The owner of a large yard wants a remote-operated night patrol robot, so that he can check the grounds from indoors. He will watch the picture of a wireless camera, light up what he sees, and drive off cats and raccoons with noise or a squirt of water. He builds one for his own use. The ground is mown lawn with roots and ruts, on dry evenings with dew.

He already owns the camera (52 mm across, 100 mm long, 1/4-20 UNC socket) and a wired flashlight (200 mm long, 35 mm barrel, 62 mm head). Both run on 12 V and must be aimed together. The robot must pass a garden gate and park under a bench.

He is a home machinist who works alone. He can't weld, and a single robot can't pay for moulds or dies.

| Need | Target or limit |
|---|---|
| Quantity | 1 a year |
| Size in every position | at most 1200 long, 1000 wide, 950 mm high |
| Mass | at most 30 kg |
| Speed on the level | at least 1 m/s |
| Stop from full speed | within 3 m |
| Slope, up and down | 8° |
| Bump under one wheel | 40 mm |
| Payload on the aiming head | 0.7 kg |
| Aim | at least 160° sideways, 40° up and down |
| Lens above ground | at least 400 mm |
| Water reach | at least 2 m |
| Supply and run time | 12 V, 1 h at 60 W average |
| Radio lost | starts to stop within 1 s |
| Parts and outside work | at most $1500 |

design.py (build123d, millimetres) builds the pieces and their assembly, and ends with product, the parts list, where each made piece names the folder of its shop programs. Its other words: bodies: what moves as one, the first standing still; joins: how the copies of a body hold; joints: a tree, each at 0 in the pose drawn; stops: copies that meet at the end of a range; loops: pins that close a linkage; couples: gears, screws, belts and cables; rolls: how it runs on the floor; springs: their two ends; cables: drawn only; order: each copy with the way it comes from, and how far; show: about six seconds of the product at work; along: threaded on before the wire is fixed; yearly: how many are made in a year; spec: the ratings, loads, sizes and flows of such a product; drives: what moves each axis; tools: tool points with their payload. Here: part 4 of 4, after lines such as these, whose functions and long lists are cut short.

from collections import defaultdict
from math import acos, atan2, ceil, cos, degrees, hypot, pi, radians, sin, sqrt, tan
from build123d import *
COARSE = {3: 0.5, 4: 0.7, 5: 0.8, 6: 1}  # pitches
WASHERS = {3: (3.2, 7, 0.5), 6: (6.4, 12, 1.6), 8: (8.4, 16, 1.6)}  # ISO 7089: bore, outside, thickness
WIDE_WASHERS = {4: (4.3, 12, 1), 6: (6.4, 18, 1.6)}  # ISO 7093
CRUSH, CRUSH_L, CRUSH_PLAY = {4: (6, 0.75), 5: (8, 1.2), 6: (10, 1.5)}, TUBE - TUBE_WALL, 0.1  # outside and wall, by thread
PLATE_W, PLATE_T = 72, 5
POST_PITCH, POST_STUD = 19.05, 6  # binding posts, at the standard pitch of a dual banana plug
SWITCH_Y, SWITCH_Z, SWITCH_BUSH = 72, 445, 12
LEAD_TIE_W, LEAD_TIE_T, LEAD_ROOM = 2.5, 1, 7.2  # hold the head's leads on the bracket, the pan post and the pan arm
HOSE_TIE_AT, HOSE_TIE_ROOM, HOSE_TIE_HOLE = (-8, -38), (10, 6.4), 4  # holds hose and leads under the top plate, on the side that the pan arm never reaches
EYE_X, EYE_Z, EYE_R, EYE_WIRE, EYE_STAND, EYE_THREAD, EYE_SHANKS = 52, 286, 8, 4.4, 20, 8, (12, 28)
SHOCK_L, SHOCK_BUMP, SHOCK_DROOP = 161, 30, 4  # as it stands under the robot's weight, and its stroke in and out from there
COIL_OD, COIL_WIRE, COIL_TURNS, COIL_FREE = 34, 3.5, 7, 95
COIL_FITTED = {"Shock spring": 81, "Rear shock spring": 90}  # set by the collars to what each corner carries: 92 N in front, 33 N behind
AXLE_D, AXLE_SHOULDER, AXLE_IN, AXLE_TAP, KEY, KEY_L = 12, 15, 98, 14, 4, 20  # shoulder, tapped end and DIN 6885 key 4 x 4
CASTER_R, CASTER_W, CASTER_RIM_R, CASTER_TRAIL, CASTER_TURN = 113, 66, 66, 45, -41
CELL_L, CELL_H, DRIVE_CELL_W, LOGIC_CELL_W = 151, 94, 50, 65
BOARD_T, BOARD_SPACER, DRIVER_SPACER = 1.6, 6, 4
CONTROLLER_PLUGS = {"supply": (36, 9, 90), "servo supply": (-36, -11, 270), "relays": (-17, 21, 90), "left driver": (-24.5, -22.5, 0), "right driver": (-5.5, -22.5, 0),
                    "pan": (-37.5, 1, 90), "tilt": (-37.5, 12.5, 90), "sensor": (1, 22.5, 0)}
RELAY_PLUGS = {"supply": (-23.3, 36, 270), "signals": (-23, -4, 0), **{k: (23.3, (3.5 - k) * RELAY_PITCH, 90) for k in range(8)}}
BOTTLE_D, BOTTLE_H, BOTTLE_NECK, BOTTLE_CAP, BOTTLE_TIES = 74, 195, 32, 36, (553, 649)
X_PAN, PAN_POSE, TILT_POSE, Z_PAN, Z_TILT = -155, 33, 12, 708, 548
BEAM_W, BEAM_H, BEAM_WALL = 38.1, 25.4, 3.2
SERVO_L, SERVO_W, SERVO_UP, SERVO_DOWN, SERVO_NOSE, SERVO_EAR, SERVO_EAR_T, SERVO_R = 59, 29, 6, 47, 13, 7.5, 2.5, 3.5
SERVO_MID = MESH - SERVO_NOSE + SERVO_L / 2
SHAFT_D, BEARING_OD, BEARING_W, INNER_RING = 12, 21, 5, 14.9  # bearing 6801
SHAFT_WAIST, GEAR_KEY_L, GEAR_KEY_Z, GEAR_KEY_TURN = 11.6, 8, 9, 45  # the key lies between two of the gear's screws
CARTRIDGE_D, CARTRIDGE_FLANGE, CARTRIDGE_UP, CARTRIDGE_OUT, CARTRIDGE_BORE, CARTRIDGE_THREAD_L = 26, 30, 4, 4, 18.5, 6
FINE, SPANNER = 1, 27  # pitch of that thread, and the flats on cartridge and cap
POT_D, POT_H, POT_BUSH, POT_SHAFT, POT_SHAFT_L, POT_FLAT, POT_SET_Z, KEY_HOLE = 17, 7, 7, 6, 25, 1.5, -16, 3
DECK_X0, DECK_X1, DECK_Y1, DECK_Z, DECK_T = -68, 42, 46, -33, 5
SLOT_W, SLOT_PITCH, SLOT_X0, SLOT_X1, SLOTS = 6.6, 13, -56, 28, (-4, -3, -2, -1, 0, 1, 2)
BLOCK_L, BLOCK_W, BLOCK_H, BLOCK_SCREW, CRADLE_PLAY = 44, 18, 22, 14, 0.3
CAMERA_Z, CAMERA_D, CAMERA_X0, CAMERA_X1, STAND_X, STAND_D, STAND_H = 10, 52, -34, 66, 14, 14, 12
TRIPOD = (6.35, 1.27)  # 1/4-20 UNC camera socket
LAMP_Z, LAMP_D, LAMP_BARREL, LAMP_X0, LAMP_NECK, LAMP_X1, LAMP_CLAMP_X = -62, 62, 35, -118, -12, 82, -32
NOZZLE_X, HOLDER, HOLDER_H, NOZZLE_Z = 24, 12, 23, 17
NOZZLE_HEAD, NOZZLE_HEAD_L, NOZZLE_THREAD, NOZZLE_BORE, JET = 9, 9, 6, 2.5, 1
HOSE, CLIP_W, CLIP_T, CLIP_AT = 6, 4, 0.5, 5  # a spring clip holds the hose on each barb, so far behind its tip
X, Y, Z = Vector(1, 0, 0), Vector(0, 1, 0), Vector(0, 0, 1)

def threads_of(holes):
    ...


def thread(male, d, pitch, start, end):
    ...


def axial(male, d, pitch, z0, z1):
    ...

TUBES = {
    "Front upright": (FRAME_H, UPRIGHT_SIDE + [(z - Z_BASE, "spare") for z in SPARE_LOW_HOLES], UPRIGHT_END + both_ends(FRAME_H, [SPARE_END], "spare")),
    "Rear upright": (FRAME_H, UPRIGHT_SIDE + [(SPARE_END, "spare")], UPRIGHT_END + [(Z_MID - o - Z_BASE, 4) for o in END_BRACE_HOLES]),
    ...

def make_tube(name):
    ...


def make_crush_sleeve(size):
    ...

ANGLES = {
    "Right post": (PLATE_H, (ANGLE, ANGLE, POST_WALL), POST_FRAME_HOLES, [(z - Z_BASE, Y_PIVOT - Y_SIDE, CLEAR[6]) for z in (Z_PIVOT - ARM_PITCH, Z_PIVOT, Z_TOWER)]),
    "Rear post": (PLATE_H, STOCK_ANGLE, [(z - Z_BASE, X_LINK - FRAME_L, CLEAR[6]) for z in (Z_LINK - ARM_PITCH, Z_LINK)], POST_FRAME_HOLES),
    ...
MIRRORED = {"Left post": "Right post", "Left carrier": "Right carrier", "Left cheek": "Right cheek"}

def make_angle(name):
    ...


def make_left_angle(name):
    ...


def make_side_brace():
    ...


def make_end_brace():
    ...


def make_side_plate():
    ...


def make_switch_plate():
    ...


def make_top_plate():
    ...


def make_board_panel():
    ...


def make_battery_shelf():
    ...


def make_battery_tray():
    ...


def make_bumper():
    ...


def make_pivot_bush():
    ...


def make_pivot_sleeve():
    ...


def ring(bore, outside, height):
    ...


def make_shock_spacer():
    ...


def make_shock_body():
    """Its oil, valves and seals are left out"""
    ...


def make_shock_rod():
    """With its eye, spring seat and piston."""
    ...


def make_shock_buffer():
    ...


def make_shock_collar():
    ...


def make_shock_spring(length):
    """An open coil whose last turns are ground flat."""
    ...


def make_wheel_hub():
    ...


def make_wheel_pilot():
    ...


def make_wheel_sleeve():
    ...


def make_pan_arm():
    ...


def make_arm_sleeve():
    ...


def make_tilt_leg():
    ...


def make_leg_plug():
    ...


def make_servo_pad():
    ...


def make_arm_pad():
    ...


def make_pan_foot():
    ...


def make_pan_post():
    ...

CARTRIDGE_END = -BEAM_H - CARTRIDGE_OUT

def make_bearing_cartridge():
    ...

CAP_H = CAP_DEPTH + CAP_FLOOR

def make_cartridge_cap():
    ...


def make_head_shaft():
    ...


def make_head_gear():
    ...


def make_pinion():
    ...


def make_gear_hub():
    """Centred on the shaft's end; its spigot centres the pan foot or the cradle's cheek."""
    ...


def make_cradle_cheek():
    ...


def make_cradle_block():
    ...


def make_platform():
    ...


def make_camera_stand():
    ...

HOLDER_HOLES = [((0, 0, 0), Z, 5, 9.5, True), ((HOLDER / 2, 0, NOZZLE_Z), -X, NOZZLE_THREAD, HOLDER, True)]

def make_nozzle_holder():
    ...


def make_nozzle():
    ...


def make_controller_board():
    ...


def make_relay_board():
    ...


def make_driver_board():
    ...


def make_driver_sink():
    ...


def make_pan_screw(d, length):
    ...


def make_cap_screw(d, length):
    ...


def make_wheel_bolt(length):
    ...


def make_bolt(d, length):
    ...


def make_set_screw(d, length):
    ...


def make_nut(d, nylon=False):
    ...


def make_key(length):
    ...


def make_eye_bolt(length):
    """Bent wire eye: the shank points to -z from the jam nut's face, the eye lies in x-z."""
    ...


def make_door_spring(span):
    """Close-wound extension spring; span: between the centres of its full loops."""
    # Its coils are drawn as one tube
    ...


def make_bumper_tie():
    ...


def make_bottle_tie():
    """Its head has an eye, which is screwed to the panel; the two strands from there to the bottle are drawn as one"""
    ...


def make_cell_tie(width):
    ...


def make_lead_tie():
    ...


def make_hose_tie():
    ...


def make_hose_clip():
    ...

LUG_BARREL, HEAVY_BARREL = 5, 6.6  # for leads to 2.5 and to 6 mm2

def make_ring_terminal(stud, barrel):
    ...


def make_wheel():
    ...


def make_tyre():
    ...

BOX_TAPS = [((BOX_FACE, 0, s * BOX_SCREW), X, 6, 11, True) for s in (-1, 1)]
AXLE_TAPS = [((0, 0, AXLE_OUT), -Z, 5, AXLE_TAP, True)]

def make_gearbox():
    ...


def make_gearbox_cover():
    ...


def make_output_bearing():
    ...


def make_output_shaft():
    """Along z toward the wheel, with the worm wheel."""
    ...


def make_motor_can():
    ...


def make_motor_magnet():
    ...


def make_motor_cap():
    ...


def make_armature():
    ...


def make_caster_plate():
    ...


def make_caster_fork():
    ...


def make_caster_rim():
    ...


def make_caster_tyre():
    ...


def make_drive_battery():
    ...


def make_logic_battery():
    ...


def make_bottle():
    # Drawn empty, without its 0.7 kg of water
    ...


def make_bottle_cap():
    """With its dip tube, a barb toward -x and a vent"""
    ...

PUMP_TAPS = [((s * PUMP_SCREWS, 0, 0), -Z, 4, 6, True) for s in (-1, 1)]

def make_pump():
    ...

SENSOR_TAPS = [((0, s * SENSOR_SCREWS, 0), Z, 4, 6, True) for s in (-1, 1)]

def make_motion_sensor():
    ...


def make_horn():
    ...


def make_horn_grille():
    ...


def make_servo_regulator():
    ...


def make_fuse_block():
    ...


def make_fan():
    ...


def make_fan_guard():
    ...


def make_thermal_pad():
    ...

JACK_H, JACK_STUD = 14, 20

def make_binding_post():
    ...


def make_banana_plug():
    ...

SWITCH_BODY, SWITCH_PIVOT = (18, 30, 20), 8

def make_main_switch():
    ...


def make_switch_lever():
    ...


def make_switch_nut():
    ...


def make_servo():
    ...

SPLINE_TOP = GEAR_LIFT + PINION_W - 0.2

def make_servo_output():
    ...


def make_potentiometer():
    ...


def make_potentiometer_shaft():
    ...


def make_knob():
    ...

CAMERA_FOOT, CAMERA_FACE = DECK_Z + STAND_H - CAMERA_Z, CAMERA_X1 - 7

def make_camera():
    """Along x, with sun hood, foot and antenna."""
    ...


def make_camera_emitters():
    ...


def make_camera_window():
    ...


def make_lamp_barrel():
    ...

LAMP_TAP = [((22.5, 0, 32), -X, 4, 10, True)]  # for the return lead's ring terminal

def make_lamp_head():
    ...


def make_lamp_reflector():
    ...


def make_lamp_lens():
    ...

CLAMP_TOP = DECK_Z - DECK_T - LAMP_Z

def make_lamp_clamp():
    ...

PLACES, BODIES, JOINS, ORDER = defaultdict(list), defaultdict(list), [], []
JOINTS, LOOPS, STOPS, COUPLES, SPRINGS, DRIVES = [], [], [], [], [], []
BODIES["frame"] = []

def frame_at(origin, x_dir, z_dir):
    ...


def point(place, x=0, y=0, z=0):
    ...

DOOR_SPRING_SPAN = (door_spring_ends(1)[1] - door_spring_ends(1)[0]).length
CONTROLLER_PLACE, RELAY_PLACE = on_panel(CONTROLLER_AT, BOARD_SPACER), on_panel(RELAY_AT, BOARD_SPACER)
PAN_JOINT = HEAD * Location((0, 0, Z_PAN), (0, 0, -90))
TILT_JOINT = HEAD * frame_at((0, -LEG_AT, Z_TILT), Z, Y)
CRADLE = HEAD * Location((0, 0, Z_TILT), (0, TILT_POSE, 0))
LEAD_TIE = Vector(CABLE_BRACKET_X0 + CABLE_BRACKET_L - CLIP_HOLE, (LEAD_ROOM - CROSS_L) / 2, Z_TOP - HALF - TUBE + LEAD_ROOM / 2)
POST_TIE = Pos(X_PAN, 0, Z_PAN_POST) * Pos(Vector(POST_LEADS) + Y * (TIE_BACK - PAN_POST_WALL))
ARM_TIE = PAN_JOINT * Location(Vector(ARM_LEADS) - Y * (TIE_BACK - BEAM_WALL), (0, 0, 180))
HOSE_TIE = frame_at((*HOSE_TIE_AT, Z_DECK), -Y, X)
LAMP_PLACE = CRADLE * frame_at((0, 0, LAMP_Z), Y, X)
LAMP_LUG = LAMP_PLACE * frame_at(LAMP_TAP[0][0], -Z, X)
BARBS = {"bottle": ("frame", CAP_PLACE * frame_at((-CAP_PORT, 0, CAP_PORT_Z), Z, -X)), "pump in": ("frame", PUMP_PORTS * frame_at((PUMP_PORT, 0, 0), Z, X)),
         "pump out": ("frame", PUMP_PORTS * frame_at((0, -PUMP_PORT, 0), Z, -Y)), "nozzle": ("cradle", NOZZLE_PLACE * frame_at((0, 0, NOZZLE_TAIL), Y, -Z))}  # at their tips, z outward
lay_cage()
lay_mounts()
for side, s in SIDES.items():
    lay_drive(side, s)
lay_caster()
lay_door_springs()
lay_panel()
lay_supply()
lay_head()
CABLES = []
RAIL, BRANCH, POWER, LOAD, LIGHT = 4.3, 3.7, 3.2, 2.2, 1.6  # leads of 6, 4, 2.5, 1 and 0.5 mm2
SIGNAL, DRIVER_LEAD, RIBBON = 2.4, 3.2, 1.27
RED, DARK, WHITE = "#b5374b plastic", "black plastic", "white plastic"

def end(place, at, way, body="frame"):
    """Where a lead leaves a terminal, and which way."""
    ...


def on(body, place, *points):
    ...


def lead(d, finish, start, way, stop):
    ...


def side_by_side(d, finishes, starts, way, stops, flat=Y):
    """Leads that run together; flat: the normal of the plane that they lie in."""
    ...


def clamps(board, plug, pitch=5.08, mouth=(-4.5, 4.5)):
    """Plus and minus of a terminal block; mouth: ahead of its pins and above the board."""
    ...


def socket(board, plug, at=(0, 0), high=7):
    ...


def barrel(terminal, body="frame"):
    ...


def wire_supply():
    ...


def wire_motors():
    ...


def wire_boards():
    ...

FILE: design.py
def wire_head():
    """Hose and leads hang from the hose tie, left of the pan arm's sweep; the servos' leads loop from the post to the arm, with slack for the whole pan"""
    through_tie = lambda y, z: [end(Pos(LEAD_TIE), (x, y, z), -X) for x in (8, -4)]
    over_front = lambda y: [(64, y - 44, 742), (44, y - 12, 766), (10, y, 772)]  # over the front cross tube
    under_deck = lambda y, drop: end(HOSE_TIE, (-y, drop, 0), -Z)
    for k, (name, joint) in enumerate((("pan", PAN_JOINT), ("tilt", TILT_JOINT))):
        y, case, aside, off = -14 + 4 * k, SERVO_MID + SERVO_L / 2, (k - 0.5) * (SIGNAL + 0.2), (LEAD_ROOM - SIGNAL) / 2
        loop = [(-70, 8 + 4 * k, 772), (-138, 22 + 3 * k, 772), end(POST_TIE, (-aside, off, 0), -Z), *on("pan arm", PAN_JOINT, (42, -26 + aside, 28), (66, -27 + aside, 50), (88, -25 + aside, 36))]
        down = [(101, -20, -28), (97, -8, -39)] if name == "pan" else [(104, -26, -42), (134, -26, -42), (146, -8, -46)]
        way = [(138, -56, 700 + 8 * k), (128, -80, 718 + 4 * k), *through_tie(1.8, 3 * k - 1.5), *over_front(y), *loop, end(ARM_TIE, (aside, off, 0), -Z, "pan arm"), *on("pan arm", PAN_JOINT, *down)]
        lead(SIGNAL, (DARK, "#6b2a2a plastic")[k], socket(CONTROLLER_PLACE, CONTROLLER_PLUGS[name]), way, end(joint, (case, 0, 9 - SERVO_DOWN), X, "pan arm"))
        lead(LIGHT, RED, end(joint, (POT_D / 2, 0, -BEAM_H - CAP_H - POT_H / 2), X, "pan arm"), [], end(joint, (case - SERVO_L, 0, 4 - SERVO_DOWN), -X, "pan arm"))
    along_top = lambda z: [(335, -62, z - 36), (280, -80, z), (200, -82, z), (140, -88, z - 14)]  # inside the top rail
    inside, hanging = [(338, -42, 660), *along_top(750)], [(-46, -44, 756), (-28, -44, 690), (-6, -42, 570), (24, -42, 490), (0, -42, 446), (-24, -20, 452)]
    along_lamp = on("cradle", LAMP_PLACE, (24, -4, LAMP_X0 - 6), (21, 2, LAMP_X0 + 40), (23, 0, LAMP_CLAMP_X))
    lamp = [end(LAMP_PLACE, (0, 0, LAMP_X0), -Z, "cradle"), barrel(LAMP_LUG, "cradle")]  # plus at the tail, back from the body
    for finish, start, aside, last, stop in zip((RED, DARK), clamps(RELAY_PLACE, RELAY_PLUGS[2]), (-LIGHT / 2, LIGHT / 2), ([], along_lamp), lamp):
        before, after = [[Vector(at) + Y * aside for at in points] for points in (inside, hanging)]
        lead(LIGHT, finish, start, [*before, *through_tie(aside - 1.5, -1.7), *over_front(aside - 37)[:2], under_deck(aside - 3, 5), *after, *last], stop)
    plug = frame_at((-24, -66, 546), Y, (0.25, 0, 1))  # the moulded barrel plug in the camera's lead, drawn as a thick length of it
    way = [(346, -46, 655), *along_top(755), *through_tie(-1.5, 1.5), *over_front(-42)[:2], under_deck(-3, 2), (-52, -50, 752), (-34, -56, 683), (-10, -64, 640),
           *on("frame", plug, (0, 0, 60), (0, 0, 30), (0, 0, 0)), ("pan arm", Vector(-50, -48, 516))]
    side_by_side(LIGHT, (DARK, DARK), clamps(RELAY_PLACE, RELAY_PLUGS[3]), way, [end(CRADLE, (CAMERA_X0, 0, CAMERA_Z - 12 + z), -X, "cradle") for z in (LIGHT, 0)])
    lead(10, DARK, end(plug, (0, 0, 8), Z), [], end(plug, (0, 0, 52), -Z))
    barb = {name: end(place, (0, 0, -CLIP_AT - CLIP_W), Z, body) for name, (body, place) in BARBS.items()}
    tip = lambda name, way: end(BARBS[name][1], (0, 0, 0), way, BARBS[name][0])
    lead(HOSE, "clear", barb["bottle"], [tip("bottle", Z), (400, 30, 728), (340, 45, 704), (240, 56, 702), (150, 60, 726), tip("pump in", -Z)], barb["pump in"])
    lead(HOSE, "clear", barb["pump out"], [tip("pump out", Z), (57, 4, 744), (38, -24, 770), under_deck(1.8, HOSE_TIE_ROOM[1] / 2), (-66, -36, 756), (-72, -36, 708), (-54, -36, 668), (-30, -34, 626),
                                           ("pan arm", Vector(-32, -8, 574)), *on("cradle", CRADLE, (-70, -2 * SLOT_PITCH - 6, DECK_Z + NOZZLE_Z + 4)), tip("nozzle", -Z)], barb["nozzle"])


wire_supply()
wire_motors()
wire_boards()
wire_head()


def copies(name, piece):
    return [place * piece for place in PLACES[name]]


if __name__ == "__main__":
    assembly = Compound(children=[
        *copies("Front upright", make_tube("Front upright")),  # Front upright
        *copies("Crush sleeve 4", make_crush_sleeve(4)),  # Crush sleeve 4
        *copies("Crush sleeve 5", make_crush_sleeve(5)),  # Crush sleeve 5
        *copies("Crush sleeve 6", make_crush_sleeve(6)),  # Crush sleeve 6
        *copies("Bottom rail", make_tube("Bottom rail")),  # Bottom rail

        *copies("Middle rail", make_tube("Middle rail")),  # Middle rail
        *copies("Top rail", make_tube("Top rail")),  # Top rail
        *copies("Rear upright", make_tube("Rear upright")),  # Rear upright
        *copies("Side brace", make_side_brace()),  # Side brace
        *copies("Front cross tube", make_tube("Front cross tube")),  # Front cross tube
        *copies("Rear bottom tube", make_tube("Rear bottom tube")),  # Rear bottom tube
        *copies("Rear middle tube", make_tube("Rear middle tube")),  # Rear middle tube
        *copies("Rear top tube", make_tube("Rear top tube")),  # Rear top tube
        *copies("End brace", make_end_brace()),  # End brace
        *copies("Side plate", make_side_plate()),  # Side plate
        *copies("Switch plate", make_switch_plate()),  # Switch plate
        *copies("Main switch", make_main_switch()),  # Main switch
        *copies("Switch lever", make_switch_lever()),  # Switch lever
        *copies("Switch nut", make_switch_nut()),  # Switch nut
        *copies("Red binding post", make_binding_post()),  # Red binding post
        *copies("Black binding post", make_binding_post()),  # Black binding post
        *copies("Banana plug", make_banana_plug()),  # Banana plug
        *copies("Battery shelf", make_battery_shelf()),  # Battery shelf
        *copies("Battery tray", make_battery_tray()),  # Battery tray
        *copies("Middle cross tube", make_tube("Middle cross tube")),  # Middle cross tube
        *copies("Drop post", make_tube("Drop post")),  # Drop post
        *copies("Left post", make_left_angle("Left post")),  # Left post
        *copies("Right post", make_angle("Right post")),  # Right post
        *copies("Rear post", make_angle("Rear post")),  # Rear post
        *copies("Shock tower", make_tube("Shock tower")),  # Shock tower
        *copies("Spine", make_tube("Spine")),  # Spine
        *copies("Lower arm", make_tube("Lower arm")),  # Lower arm
        *copies("Pivot bush", make_pivot_bush()),  # Pivot bush
        *copies("Pivot sleeve", make_pivot_sleeve()),  # Pivot sleeve
        *copies("Wide washer 6", ring(*WIDE_WASHERS[6])),  # Wide washer 6
        *copies("Upper arm", make_tube("Upper arm")),  # Upper arm
        *copies("Left carrier", make_left_angle("Left carrier")),  # Left carrier
        *copies("Shock body", make_shock_body()),  # Shock body
        *copies("Shock rod", make_shock_rod()),  # Shock rod
        *copies("Shock buffer", make_shock_buffer()),  # Shock buffer
        *copies("Shock collar", make_shock_collar()),  # Shock collar
        *copies("Shock spring", make_shock_spring(COIL_FITTED["Shock spring"])),  # Shock spring
        *copies("Rear shock spring", make_shock_spring(COIL_FITTED["Rear shock spring"])),  # Rear shock spring
        *copies("Shock spacer", make_shock_spacer()),  # Shock spacer
        *copies("Motor can", make_motor_can()),  # Motor can
        *copies("Armature", make_armature()),  # Armature
        *copies("Output shaft", make_output_shaft()),  # Output shaft
        *copies("Gearbox", make_gearbox()),  # Gearbox
        *copies("Motor cap", make_motor_cap()),  # Motor cap
        *copies("Motor magnet", make_motor_magnet()),  # Motor magnet
        *copies("Gearbox cover", make_gearbox_cover()),  # Gearbox cover
        *copies("Output bearing", make_output_bearing()),  # Output bearing
        *copies("Key", make_key(KEY_L)),  # Key
        *copies("Wheel pilot", make_wheel_pilot()),  # Wheel pilot
        *copies("Wheel sleeve", make_wheel_sleeve()),  # Wheel sleeve
        *copies("Wheel hub", make_wheel_hub()),  # Wheel hub
        *copies("Wheel", make_wheel()),  # Wheel
        *copies("Tyre", make_tyre()),  # Tyre
        *copies("Right carrier", make_angle("Right carrier")),  # Right carrier
        *copies("Lower link", make_tube("Lower link")),  # Lower link
        *copies("Upper link", make_tube("Upper link")),  # Upper link
        *copies("Left cheek", make_left_angle("Left cheek")),  # Left cheek
        *copies("Right cheek", make_angle("Right cheek")),  # Right cheek
        *copies("Caster foot", make_angle("Caster foot")),  # Caster foot
        *copies("Caster plate", make_caster_plate()),  # Caster plate
        *copies("Caster fork", make_caster_fork()),  # Caster fork
        *copies("Caster rim", make_caster_rim()),  # Caster rim
        *copies("Caster tyre", make_caster_tyre()),  # Caster tyre
        *copies("Long eye bolt", make_eye_bolt(EYE_SHANKS[1])),  # Long eye bolt
        *copies("Eye bolt", make_eye_bolt(EYE_SHANKS[0])),  # Eye bolt
        *copies("Door spring", make_door_spring(DOOR_SPRING_SPAN)),  # Door spring
        *copies("Board panel", make_board_panel()),  # Board panel
        *copies("Red cable lug", make_ring_terminal(4, HEAVY_BARREL)),  # Red cable lug
        *copies("Blue cable lug", make_ring_terminal(4, HEAVY_BARREL)),  # Blue cable lug
        *copies("Post ring terminal", make_ring_terminal(POST_STUD, LUG_BARREL)),  # Post ring terminal
        *copies("Red ring terminal", make_ring_terminal(4, LUG_BARREL)),  # Red ring terminal
        *copies("Blue ring terminal", make_ring_terminal(4, LUG_BARREL)),  # Blue ring terminal
        *copies("Driver sink", make_driver_sink()),  # Driver sink
        *copies("Fan", make_fan()),  # Fan
        *copies("Fan guard", make_fan_guard()),  # Fan guard
        *copies("Thermal pad", make_thermal_pad()),  # Thermal pad
        *copies("Board spacer", ring(3.2, 6, BOARD_SPACER)),  # Board spacer
        *copies("Driver spacer", ring(3.2, 6, DRIVER_SPACER)),  # Driver spacer
        *copies("Driver board", make_driver_board()),  # Driver board
        *copies("Controller board", make_controller_board()),  # Controller board
        *copies("Relay board", make_relay_board()),  # Relay board
        *copies("Servo regulator", make_servo_regulator()),  # Servo regulator
        *copies("Fuse block", make_fuse_block()),  # Fuse block
        *copies("Horn", make_horn()),  # Horn
        *copies("Horn grille", make_horn_grille()),  # Horn grille
        *copies("Panel bracket", make_angle("Panel bracket")),  # Panel bracket
        *copies("Drive battery", make_drive_battery()),  # Drive battery
        *copies("Drive battery tie", make_cell_tie(2 * DRIVE_CELL_W)),  # Drive battery tie
        *copies("Logic battery", make_logic_battery()),  # Logic battery
        *copies("Logic battery tie", make_cell_tie(LOGIC_CELL_W)),  # Logic battery tie
        *copies("Bottle", make_bottle()),  # Bottle
        *copies("Bottle cap", make_bottle_cap()),  # Bottle cap
        *copies("Bottle tie", make_bottle_tie()),  # Bottle tie
        *copies("Pan arm", make_pan_arm()),  # Pan arm
        *copies("Servo", make_servo()),  # Servo
        *copies("Servo output", make_servo_output()),  # Servo output
        *copies("Bearing cartridge", make_bearing_cartridge()),  # Bearing cartridge
        *copies("Bearing outer ring", ring(INNER_RING + 0.1, BEARING_OD, BEARING_W)),  # Bearing outer ring
        *copies("Bearing inner ring", ring(SHAFT_D, INNER_RING, BEARING_W)),  # Bearing inner ring
        *copies("Head shaft", make_head_shaft()),  # Head shaft
        *copies("Cartridge cap", make_cartridge_cap()),  # Cartridge cap
        *copies("Potentiometer", make_potentiometer()),  # Potentiometer
        *copies("Potentiometer shaft", make_potentiometer_shaft()),  # Potentiometer shaft
        *copies("Gear key", make_key(GEAR_KEY_L)),  # Gear key
        *copies("Head gear", make_head_gear()),  # Head gear
        *copies("Pinion", make_pinion()),  # Pinion
        *copies("Gear hub", make_gear_hub()),  # Gear hub
        *copies("Pan foot", make_pan_foot()),  # Pan foot
        *copies("Pan post", make_pan_post()),  # Pan post
        *copies("Tilt leg", make_tilt_leg()),  # Tilt leg
        *copies("Leg plug", make_leg_plug()),  # Leg plug
        *copies("Arm sleeve", make_arm_sleeve()),  # Arm sleeve
        *copies("Cradle cheek", make_cradle_cheek()),  # Cradle cheek
        *copies("Platform", make_platform()),  # Platform
        *copies("Cradle block", make_cradle_block()),  # Cradle block
        *copies("Lamp clamp", make_lamp_clamp()),  # Lamp clamp
        *copies("Nozzle holder", make_nozzle_holder()),  # Nozzle holder
        *copies("Nozzle", make_nozzle()),  # Nozzle
        *copies("Camera stand", make_camera_stand()),  # Camera stand
        *copies("Camera", make_camera()),  # Camera
        *copies("Camera emitters", make_camera_emitters()),  # Camera emitters
        *copies("Camera window", make_camera_window()),  # Camera window
        *copies("Camera screw 6.35x22", make_pan_screw(TRIPOD[0], 22)),  # Camera screw 6.35x22
        *copies("Lamp barrel", make_lamp_barrel()),  # Lamp barrel
        *copies("Lamp head", make_lamp_head()),  # Lamp head
        *copies("Lamp reflector", make_lamp_reflector()),  # Lamp reflector
        *copies("Lamp lens", make_lamp_lens()),  # Lamp lens
        *copies("Knob", make_knob()),  # Knob
        *copies("Servo pad", make_servo_pad()),  # Servo pad
        *copies("Arm pad", make_arm_pad()),  # Arm pad
        *copies("Boom", make_tube("Boom")),  # Boom
        *copies("Top plate", make_top_plate()),  # Top plate
        *copies("Pump", make_pump()),  # Pump
        *copies("Motion sensor", make_motion_sensor()),  # Motion sensor
        *copies("Cable bracket", make_angle("Cable bracket")),  # Cable bracket
        *copies("Lead tie", make_lead_tie()),  # Lead tie
        *copies("Hose tie", make_hose_tie()),  # Hose tie
        *copies("Hose clip", make_hose_clip()),  # Hose clip
        *copies("Bumper", make_bumper()),  # Bumper
        *copies("Bumper tie", make_bumper_tie()),  # Bumper tie
        *copies("Bolt M6x12, thread lock", make_bolt(6, 12)),  # Bolt M6x12, thread lock
        *copies("Bolt M6x40", make_bolt(6, 40)),  # Bolt M6x40
        *copies("Bolt M6x45", make_bolt(6, 45)),  # Bolt M6x45
        *copies("Bolt M6x60", make_bolt(6, 60)),  # Bolt M6x60
        *copies("Bolt M6x70", make_bolt(6, 70)),  # Bolt M6x70
        *copies("Bolt M8x25", make_bolt(8, 25)),  # Bolt M8x25
        *copies("Cap screw M3x16, thread lock", make_cap_screw(3, 16)),  # Cap screw M3x16, thread lock
        *copies("Cap screw M3x30, thread lock", make_cap_screw(3, 30)),  # Cap screw M3x30, thread lock
        *copies("Cap screw M3x35, thread lock", make_cap_screw(3, 35)),  # Cap screw M3x35, thread lock
        *copies("Cap screw M3x8, thread lock", make_cap_screw(3, 8)),  # Cap screw M3x8, thread lock
        *copies("Cap screw M4x50, nylon patch", make_cap_screw(4, 50)),  # Cap screw M4x50, nylon patch
        *copies("Cap screw M5x16, thread lock", make_cap_screw(5, 16)),  # Cap screw M5x16, thread lock
        *copies("Lock nut M4", make_nut(4, nylon=True)),  # Lock nut M4
        *copies("Lock nut M5", make_nut(5, nylon=True)),  # Lock nut M5
        *copies("Lock nut M6", make_nut(6, nylon=True)),  # Lock nut M6
        *copies("Lock nut M8", make_nut(8, nylon=True)),  # Lock nut M8
        *copies("Nut M4", make_nut(4)),  # Nut M4
        *copies("Nut M4, thread lock", make_nut(4)),  # Nut M4, thread lock
        *copies("Nut M5", make_nut(5)),  # Nut M5
        *copies("Nut M6", make_nut(6)),  # Nut M6
        *copies("Screw M3x10", make_pan_screw(3, 10)),  # Screw M3x10
        *copies("Screw M3x14", make_pan_screw(3, 14)),  # Screw M3x14
        *copies("Screw M3x25", make_pan_screw(3, 25)),  # Screw M3x25
        *copies("Screw M3x6, thread lock", make_pan_screw(3, 6)),  # Screw M3x6, thread lock
        *copies("Screw M3x8", make_pan_screw(3, 8)),  # Screw M3x8
        *copies("Screw M4x10", make_pan_screw(4, 10)),  # Screw M4x10
        *copies("Screw M4x12", make_pan_screw(4, 12)),  # Screw M4x12
        *copies("Screw M4x16", make_pan_screw(4, 16)),  # Screw M4x16
        *copies("Screw M4x20", make_pan_screw(4, 20)),  # Screw M4x20
        *copies("Screw M4x25", make_pan_screw(4, 25)),  # Screw M4x25
        *copies("Screw M4x35", make_pan_screw(4, 35)),  # Screw M4x35
        *copies("Screw M5x10", make_pan_screw(5, 10)),  # Screw M5x10
        *copies("Screw M5x12", make_pan_screw(5, 12)),  # Screw M5x12
        *copies("Screw M5x16", make_pan_screw(5, 16)),  # Screw M5x16
        *copies("Screw M5x16, thread lock", make_pan_screw(5, 16)),  # Screw M5x16, thread lock
        *copies("Screw M5x30", make_pan_screw(5, 30)),  # Screw M5x30
        *copies("Screw M5x35", make_pan_screw(5, 35)),  # Screw M5x35
        *copies("Screw M5x45", make_pan_screw(5, 45)),  # Screw M5x45
        *copies("Screw M5x55", make_pan_screw(5, 55)),  # Screw M5x55
        *copies("Set screw M3x4, nylon patch", make_set_screw(3, 4)),  # Set screw M3x4, nylon patch
        *copies("Set screw M3x12, nylon patch", make_set_screw(3, 12)),  # Set screw M3x12, nylon patch
        *copies("Set screw M5x6, thread lock", make_set_screw(5, 6)),  # Set screw M5x6, thread lock
        *copies("Washer M3", ring(*WASHERS[3])),  # Washer M3
        *copies("Wide washer 4", ring(*WIDE_WASHERS[4])),  # Wide washer 4
        *copies("Washer M6", ring(*WASHERS[6])),  # Washer M6
        *copies("Washer M8", ring(*WASHERS[8])),  # Washer M8
        *copies("Wheel bolt M6x70", make_wheel_bolt(70)),  # Wheel bolt M6x70
    ])

ALUMINIUM, EXTRUDED = "aluminium 6061-T6", "aluminium 6063-T6"
BLACK = "#1d1f22 paint"


def made(name, material, finish, **more):
    return {name: {"folder": name.lower().replace(" ", "_"), "material": material, "finish": finish, **more}}


def bought(name, sold_as, material, finish, grams, **more):
    return {name: {"bought": sold_as, "material": material, "finish": finish, "grams": grams, **more}}


STANDARDS = {"Screw": "ISO7045", "Cap screw": "ISO4762", "Bolt": "ISO4017", "Wheel bolt": "ISO7380", "Set screw": "ISO4026", "Nut": "ISO4032", "Lock nut": "ISO10511", "Washer": "ISO7089"}
FASTENERS = {name: {"bought": f"{STANDARDS[kind]} M{size.partition(',')[0]}", "finish": "blackened steel" if kind == "Cap screw" else "zinc steel"}
             for name in PLACES for kind, _, size in [name.partition(" M")] if kind in STANDARDS}
GEARMOTOR = "worm gearbox motor 12 V 100 W, 11 A, 50:1, 70 rpm, 8 N m, double 12 mm shaft with shoulder, keyway and M5 end"
SHOCK = f"oil-damped coil-over shock, eyes 14 H7 x 19, {SHOCK_L + SHOCK_DROOP} long, stroke {SHOCK_BUMP + SHOCK_DROOP}, spring {COIL_OD} x {COIL_WIRE} x {COIL_FREE}, {COIL_TURNS} coils, 6.6 N/mm"
WHEEL = "mower wheel 14 x 1.75, six spokes, semi-pneumatic tyre"
SWIVEL_CASTER = "swivel castor with plate, pneumatic wheel 2.80/2.50-4"
SERVO = "hobby servo 6 V, 59 x 29, 1.3 N m, multi-turn, with leads for an outside potentiometer"
POT = "rotary potentiometer 17 mm, 5k linear, 6 mm D-shaft 25 long, 7 mm bush"
CAMERA = "wireless infrared camera 12 V 4 W"
LAMP = "flashlight 12 V 5 W, wired"
HORN = "car horn 12 V 48 W, 100 dB"
BOTTLE = "aluminium bottle 0.75 l with dip tube cap"
SWITCH = "toggle switch M12, DPST, 50 A 12 V DC"

PIECES = {}
for entry in [
    *[made(name, EXTRUDED, "aluminium") for name in (*TUBES, *ANGLES, *MIRRORED)],
    *[made(name, "steel DC01", "zinc steel") for name in ("Side brace", "End brace")],
    *[made(name, "acrylic", "#30373f plastic") for name in ("Side plate", "Switch plate")],
    *[made(name, "PC", "clear") for name in ("Top plate", "Board panel")],
    *[made(name, "ASA", "white plastic") for name in ("Battery shelf", "Battery tray")],
    *[made(name, "foam", "#45474c plastic") for name in ("Bumper", "Servo pad", "Arm pad")],
    *[made(f"Crush sleeve {size}", EXTRUDED, "aluminium") for size in CRUSH],
    made("Pivot bush", "phosphor bronze", "bronze"),
    made("Pivot sleeve", "alloy steel 42CrMo4", "nickel"),  # from quenched and tempered bar
    made("Shock spacer", ALUMINIUM, "aluminium"),
    made("Wheel hub", "steel C45", "zinc steel"),
    made("Wheel pilot", "stainless steel 303", "stainless steel"),
    made("Wheel sleeve", "stainless steel 304", "stainless steel"),
    *[made(name, EXTRUDED, BLACK) for name in ("Pan arm", "Tilt leg", "Pan post")],
    *[made(name, ALUMINIUM, BLACK) for name in ("Cradle cheek", "Platform", "Cradle block")],
    *[made(name, ALUMINIUM, "aluminium") for name in ("Leg plug", "Pan foot", "Head gear", "Gear hub", "Camera stand")],
    made("Bearing cartridge", ALUMINIUM, "aluminium", threads=[axial(True, CARTRIDGE_D, FINE, CARTRIDGE_END, CARTRIDGE_END + CARTRIDGE_THREAD_L)]),
    made("Cartridge cap", ALUMINIUM, "aluminium", threads=[axial(False, CARTRIDGE_D, FINE, 0, -CARTRIDGE_OUT)]),
    made("Head shaft", "stainless steel 303", "stainless steel"),
    made("Pinion", "brass C360", "brass"),
    made("Nozzle", "brass C360", "brass", threads=[axial(True, NOZZLE_THREAD, 1, -HOLDER, 0)]),
    made("Nozzle holder", "acetal (POM)", "black plastic", threads=threads_of(HOLDER_HOLES)),
    made("Arm sleeve", EXTRUDED, "aluminium"),
    made("Driver sink", EXTRUDED, "aluminium"),
    made("Controller board", "FR4", "#15324a plastic"),
    made("Relay board", "FR4", "#a3182b plastic"),
    made("Driver board", "FR4", "#16181a plastic"),
    bought("Shock body", SHOCK, "aluminium", "chrome", 85),
    bought("Shock rod", SHOCK, "steel", "chrome", 75),
    bought("Shock collar", SHOCK, "aluminium", "chrome", 20),
    bought("Shock buffer", SHOCK, "rubber", "black rubber", 3),
    *[bought(name, SHOCK, "spring steel", "chrome", 55) for name in COIL_FITTED],
    bought("Gearbox", GEARMOTOR, "aluminium", "#9a9c9e paint", 300, threads=threads_of(BOX_TAPS)),
    bought("Gearbox cover", GEARMOTOR, "aluminium", "#a9abad paint", 75),
    bought("Output bearing", GEARMOTOR, "steel", "steel", 22),
    bought("Output shaft", GEARMOTOR, "steel", "steel", 290, threads=threads_of(AXLE_TAPS)),
    bought("Motor can", GEARMOTOR, "steel", "black paint", 555),
    bought("Motor magnet", GEARMOTOR, "ferrite", "#333333 plastic", 110),
    bought("Motor cap", GEARMOTOR, "aluminium", "aluminium", 90),
    bought("Armature", GEARMOTOR, "steel", "copper", 520),
    bought("Wheel", WHEEL, "PP", "#d3d5d3 plastic", 560),
    bought("Tyre", WHEEL, "rubber", "black rubber", 800),
    *[bought(name, f"parallel key DIN 6885 A 4 x 4 x {length}", "steel", "steel", grams) for name, length, grams in (("Key", KEY_L, 2.4), ("Gear key", GEAR_KEY_L, 0.9))],
    bought("Caster plate", SWIVEL_CASTER, "steel", "zinc steel", 560),
    bought("Caster fork", SWIVEL_CASTER, "steel", "zinc steel", 760),
    bought("Caster rim", SWIVEL_CASTER, "steel", "zinc steel", 450),
    bought("Caster tyre", SWIVEL_CASTER, "rubber", "black rubber", 550),
    *[bought(name, f"wire eye bolt M5 x {length + EYE_THREAD}", "steel", "zinc steel", 10, threads=[axial(True, 5, 0.8, EYE_THREAD, -length)]) for name, length in zip(("Eye bolt", "Long eye bolt"), EYE_SHANKS)],
    bought("Door spring", "extension spring 13 x 1.4 x 190 with full loops, 120 coils, 0.2 N/mm", "spring steel", "zinc steel", 60),
    bought("Drive battery", "sealed lead-acid battery 6 V 10 Ah, 6.3 mm blades", "ABS", "#1b2023 plastic", 1700),
    bought("Logic battery", "sealed lead-acid battery 12 V 7 Ah, 6.3 mm blades", "ABS", "#1b2023 plastic", 2200),
    *[bought(name, f"cable tie 4.8 x {length}", "PA6", "black plastic", 2) for name, length in (("Bumper tie", 250), ("Drive battery tie", 500), ("Logic battery tie", 450))],
    bought("Bottle tie", "cable tie with screw eye 4.8 x 370", "PA6", "black plastic", 2),
    *[bought(name, "cable tie 2.5 x 100", "PA6", "black plastic", 0.3) for name in ("Lead tie", "Hose tie")],
    bought("Hose clip", "spring band hose clip 6 mm", "stainless steel", "stainless steel", 0.4),
    *[bought(f"Wide washer {size}", f"large washer ISO7093 M{size}, {d} x {t}", "steel", "zinc steel", grams) for (size, (bore, d, t)), grams in zip(WIDE_WASHERS.items(), (0.8, 2.8))],
    bought("Bottle", BOTTLE, "aluminium", "#0b86b4 paint", 110, threads=[axial(False, BOTTLE_NECK - 1.6, 3, BOTTLE_H, BOTTLE_H - 10)]),
    bought("Bottle cap", BOTTLE, "PP", "#25282b plastic", 25, threads=[axial(True, BOTTLE_NECK - 1.6, 3, 0, -10)]),
    bought("Pump", "self-priming gear pump 12 V 36 W, 1.5 bar, with check valve 0.2 bar", "PA6", "black plastic", 95, threads=threads_of(PUMP_TAPS)),
    bought("Motion sensor", "infrared motion sensor 5 V", "HDPE", "white plastic", 35, threads=threads_of(SENSOR_TAPS)),
    bought("Horn", HORN, "steel", "black paint", 260, threads=[axial(True, 6, 1, 0, -16)]),
    bought("Horn grille", HORN, "ABS", "chrome", 12),
    bought("Servo regulator", "step-down converter 12 V to 6 V 5 A, potted", "aluminium", "#7d858c paint", 20),
    bought("Fuse block", "blade fuse block, two ways of 40 A, with fuses 40 A and 10 A", "PA6", "#25282b plastic", 35),
    bought("Fan", "fan 40 x 20, 12 V 1 W", "PBT-GF30", "black plastic", 26),
    bought("Fan guard", "wire fan guard 40", "steel", "chrome", 2.5),
    bought("Thermal pad", "thermal gap pad 6 W/mK, 25 x 12 x 5, self-adhesive", "silicone", "#8f98a3 plastic", 4),  # drawn squeezed to 4
    *[bought(name, f"nylon spacer M3 x {high}, outside 6", "PA6", "white plastic", 0.15) for name, high in (("Board spacer", BOARD_SPACER), ("Driver spacer", DRIVER_SPACER))],
    bought("Red ring terminal", "ring terminal M4, insulated, red", "copper", "#a8222e plastic", 1),
    bought("Blue ring terminal", "ring terminal M4, insulated, blue", "copper", "#1b5f94 plastic", 1),
    bought("Post ring terminal", "ring terminal M6, 2.5 mm2, insulated, blue", "copper", "#1b5f94 plastic", 1.3),
    bought("Red cable lug", "ring terminal M4, 2.5 to 6 mm2, 50 A, with red sleeve", "copper", "#a8222e plastic", 2),
    bought("Blue cable lug", "ring terminal M4, 2.5 to 6 mm2, 50 A, with blue sleeve", "copper", "#1b5f94 plastic", 2),
    bought("Red binding post", "binding post 4 mm, M6 stud, 32 A, red", "brass", "#d8303a plastic", 10, threads=[axial(True, POST_STUD, COARSE[POST_STUD], 0, -JACK_STUD)]),
    bought("Black binding post", "binding post 4 mm, M6 stud, 32 A, black", "brass", "black plastic", 10, threads=[axial(True, POST_STUD, COARSE[POST_STUD], 0, -JACK_STUD)]),
    bought("Banana plug", "dual banana plug 4 mm, 32 A", "brass", "#9c1f30 plastic", 12),
    bought("Main switch", SWITCH, "bakelite", "black plastic", 28, threads=[axial(True, SWITCH_BUSH, 0.75, -PLATE_T, SWITCH_PIVOT)]),
    bought("Switch lever", SWITCH, "brass", "chrome", 4),
    bought("Switch nut", "panel nut M12 x 0.75", "brass", "chrome", 1.2, threads=[axial(False, SWITCH_BUSH, 0.75, 0, 2.5)]),
    bought("Servo", SERVO, "PA6", "#2a2b2e plastic", 107),
    bought("Servo output", SERVO, "steel", "steel", 3, threads=[axial(False, 3, 0.5, SPLINE_TOP, SPLINE_TOP - 7)]),
    {name: {"bought": "BEARING 6801"} for name in ("Bearing outer ring", "Bearing inner ring")},
    bought("Potentiometer", POT, "steel", "zinc steel", 6),
    bought("Potentiometer shaft", POT, "aluminium", "aluminium", 1.5),
    bought("Knob", "knurled knob 26 with M5 stud", "PA6", "black plastic", 9, threads=[axial(True, 5, 0.8, 0, 0.5 - BLOCK_W)]),
    bought("Camera", CAMERA, "aluminium", "#1a1c1f paint", 240, threads=[thread(False, *TRIPOD, (STAND_X, 0, CAMERA_FOOT), (STAND_X, 0, CAMERA_FOOT + 7))]),
    bought("Camera emitters", CAMERA, "epoxy", "#9fa5ad plastic", 4),
    bought("Camera window", CAMERA, "glass", "clear", 3),
    bought("Camera screw 6.35x22", "pan head screw 1/4-20 UNC x 7/8", "steel", "zinc steel", 7, threads=[axial(True, *TRIPOD, 0, -22)]),
    bought("Lamp barrel", LAMP, "aluminium", "#c4c4c2 paint", 90),
    bought("Lamp head", LAMP, "aluminium", "#17171a paint", 80, threads=threads_of(LAMP_TAP)),
    bought("Lamp reflector", LAMP, "ABS", "chrome", 15),
    bought("Lamp lens", LAMP, "PC", "clear", 4),
    bought("Lamp clamp", "pipe clamp 35 mm with M5 boss", "stainless steel", "stainless steel", 20, threads=[axial(False, 5, 0.8, CLAMP_TOP, CLAMP_TOP - 6)]),
    FASTENERS,
]:
    PIECES.update(entry)

product = {
    "name": "Remote-operated night patrol robot",
    "yearly": 1,
    "pieces": PIECES,
    "bodies": BODIES,
    "joins": JOINS,
    "joints": JOINTS,
    "loops": LOOPS,
    "stops": STOPS,
    "couples": COUPLES,
    "springs": SPRINGS,
    "drives": DRIVES,
    "tools": [{"on": "Platform-1", "at": list(point(CRADLE, STAND_X, 0, DECK_Z)), "payload_kg": 0.7}],
    "rolls": {"along": [-1, 0, 0], "wheels": [["left wheel", "Tyre-1"], ["right wheel", "Tyre-2"], ["caster wheel", "Caster tyre-1"]]},
    "cables": CABLES,
    "order": ORDER,
    "show": [
        {"move": {"caster swivel": -CASTER_TURN, "pan": -PAN_POSE, "tilt": -TILT_POSE}, "seconds": 0.8},
        {"move": {"roll": 500, "left shock stroke": 12}, "seconds": 1.2},
        {"move": {"roll": 900, "left shock stroke": 0, "right shock stroke": 12, "rear shock stroke": 10}, "seconds": 1},
        {"move": {"pan": -110, "right shock stroke": 0, "rear shock stroke": 0}, "seconds": 1.2},
        {"move": {"pan": 40, "tilt": 25}, "seconds": 1.5},
        {"light": True, "seconds": 0.5},
        {"move": {"pan": 0, "tilt": -30}, "seconds": 0.8},
    ],
    "spec": {"grams": 26000, "volts": 12, "watts": 60, "run_hours": 1, "use": "outdoor"},
}
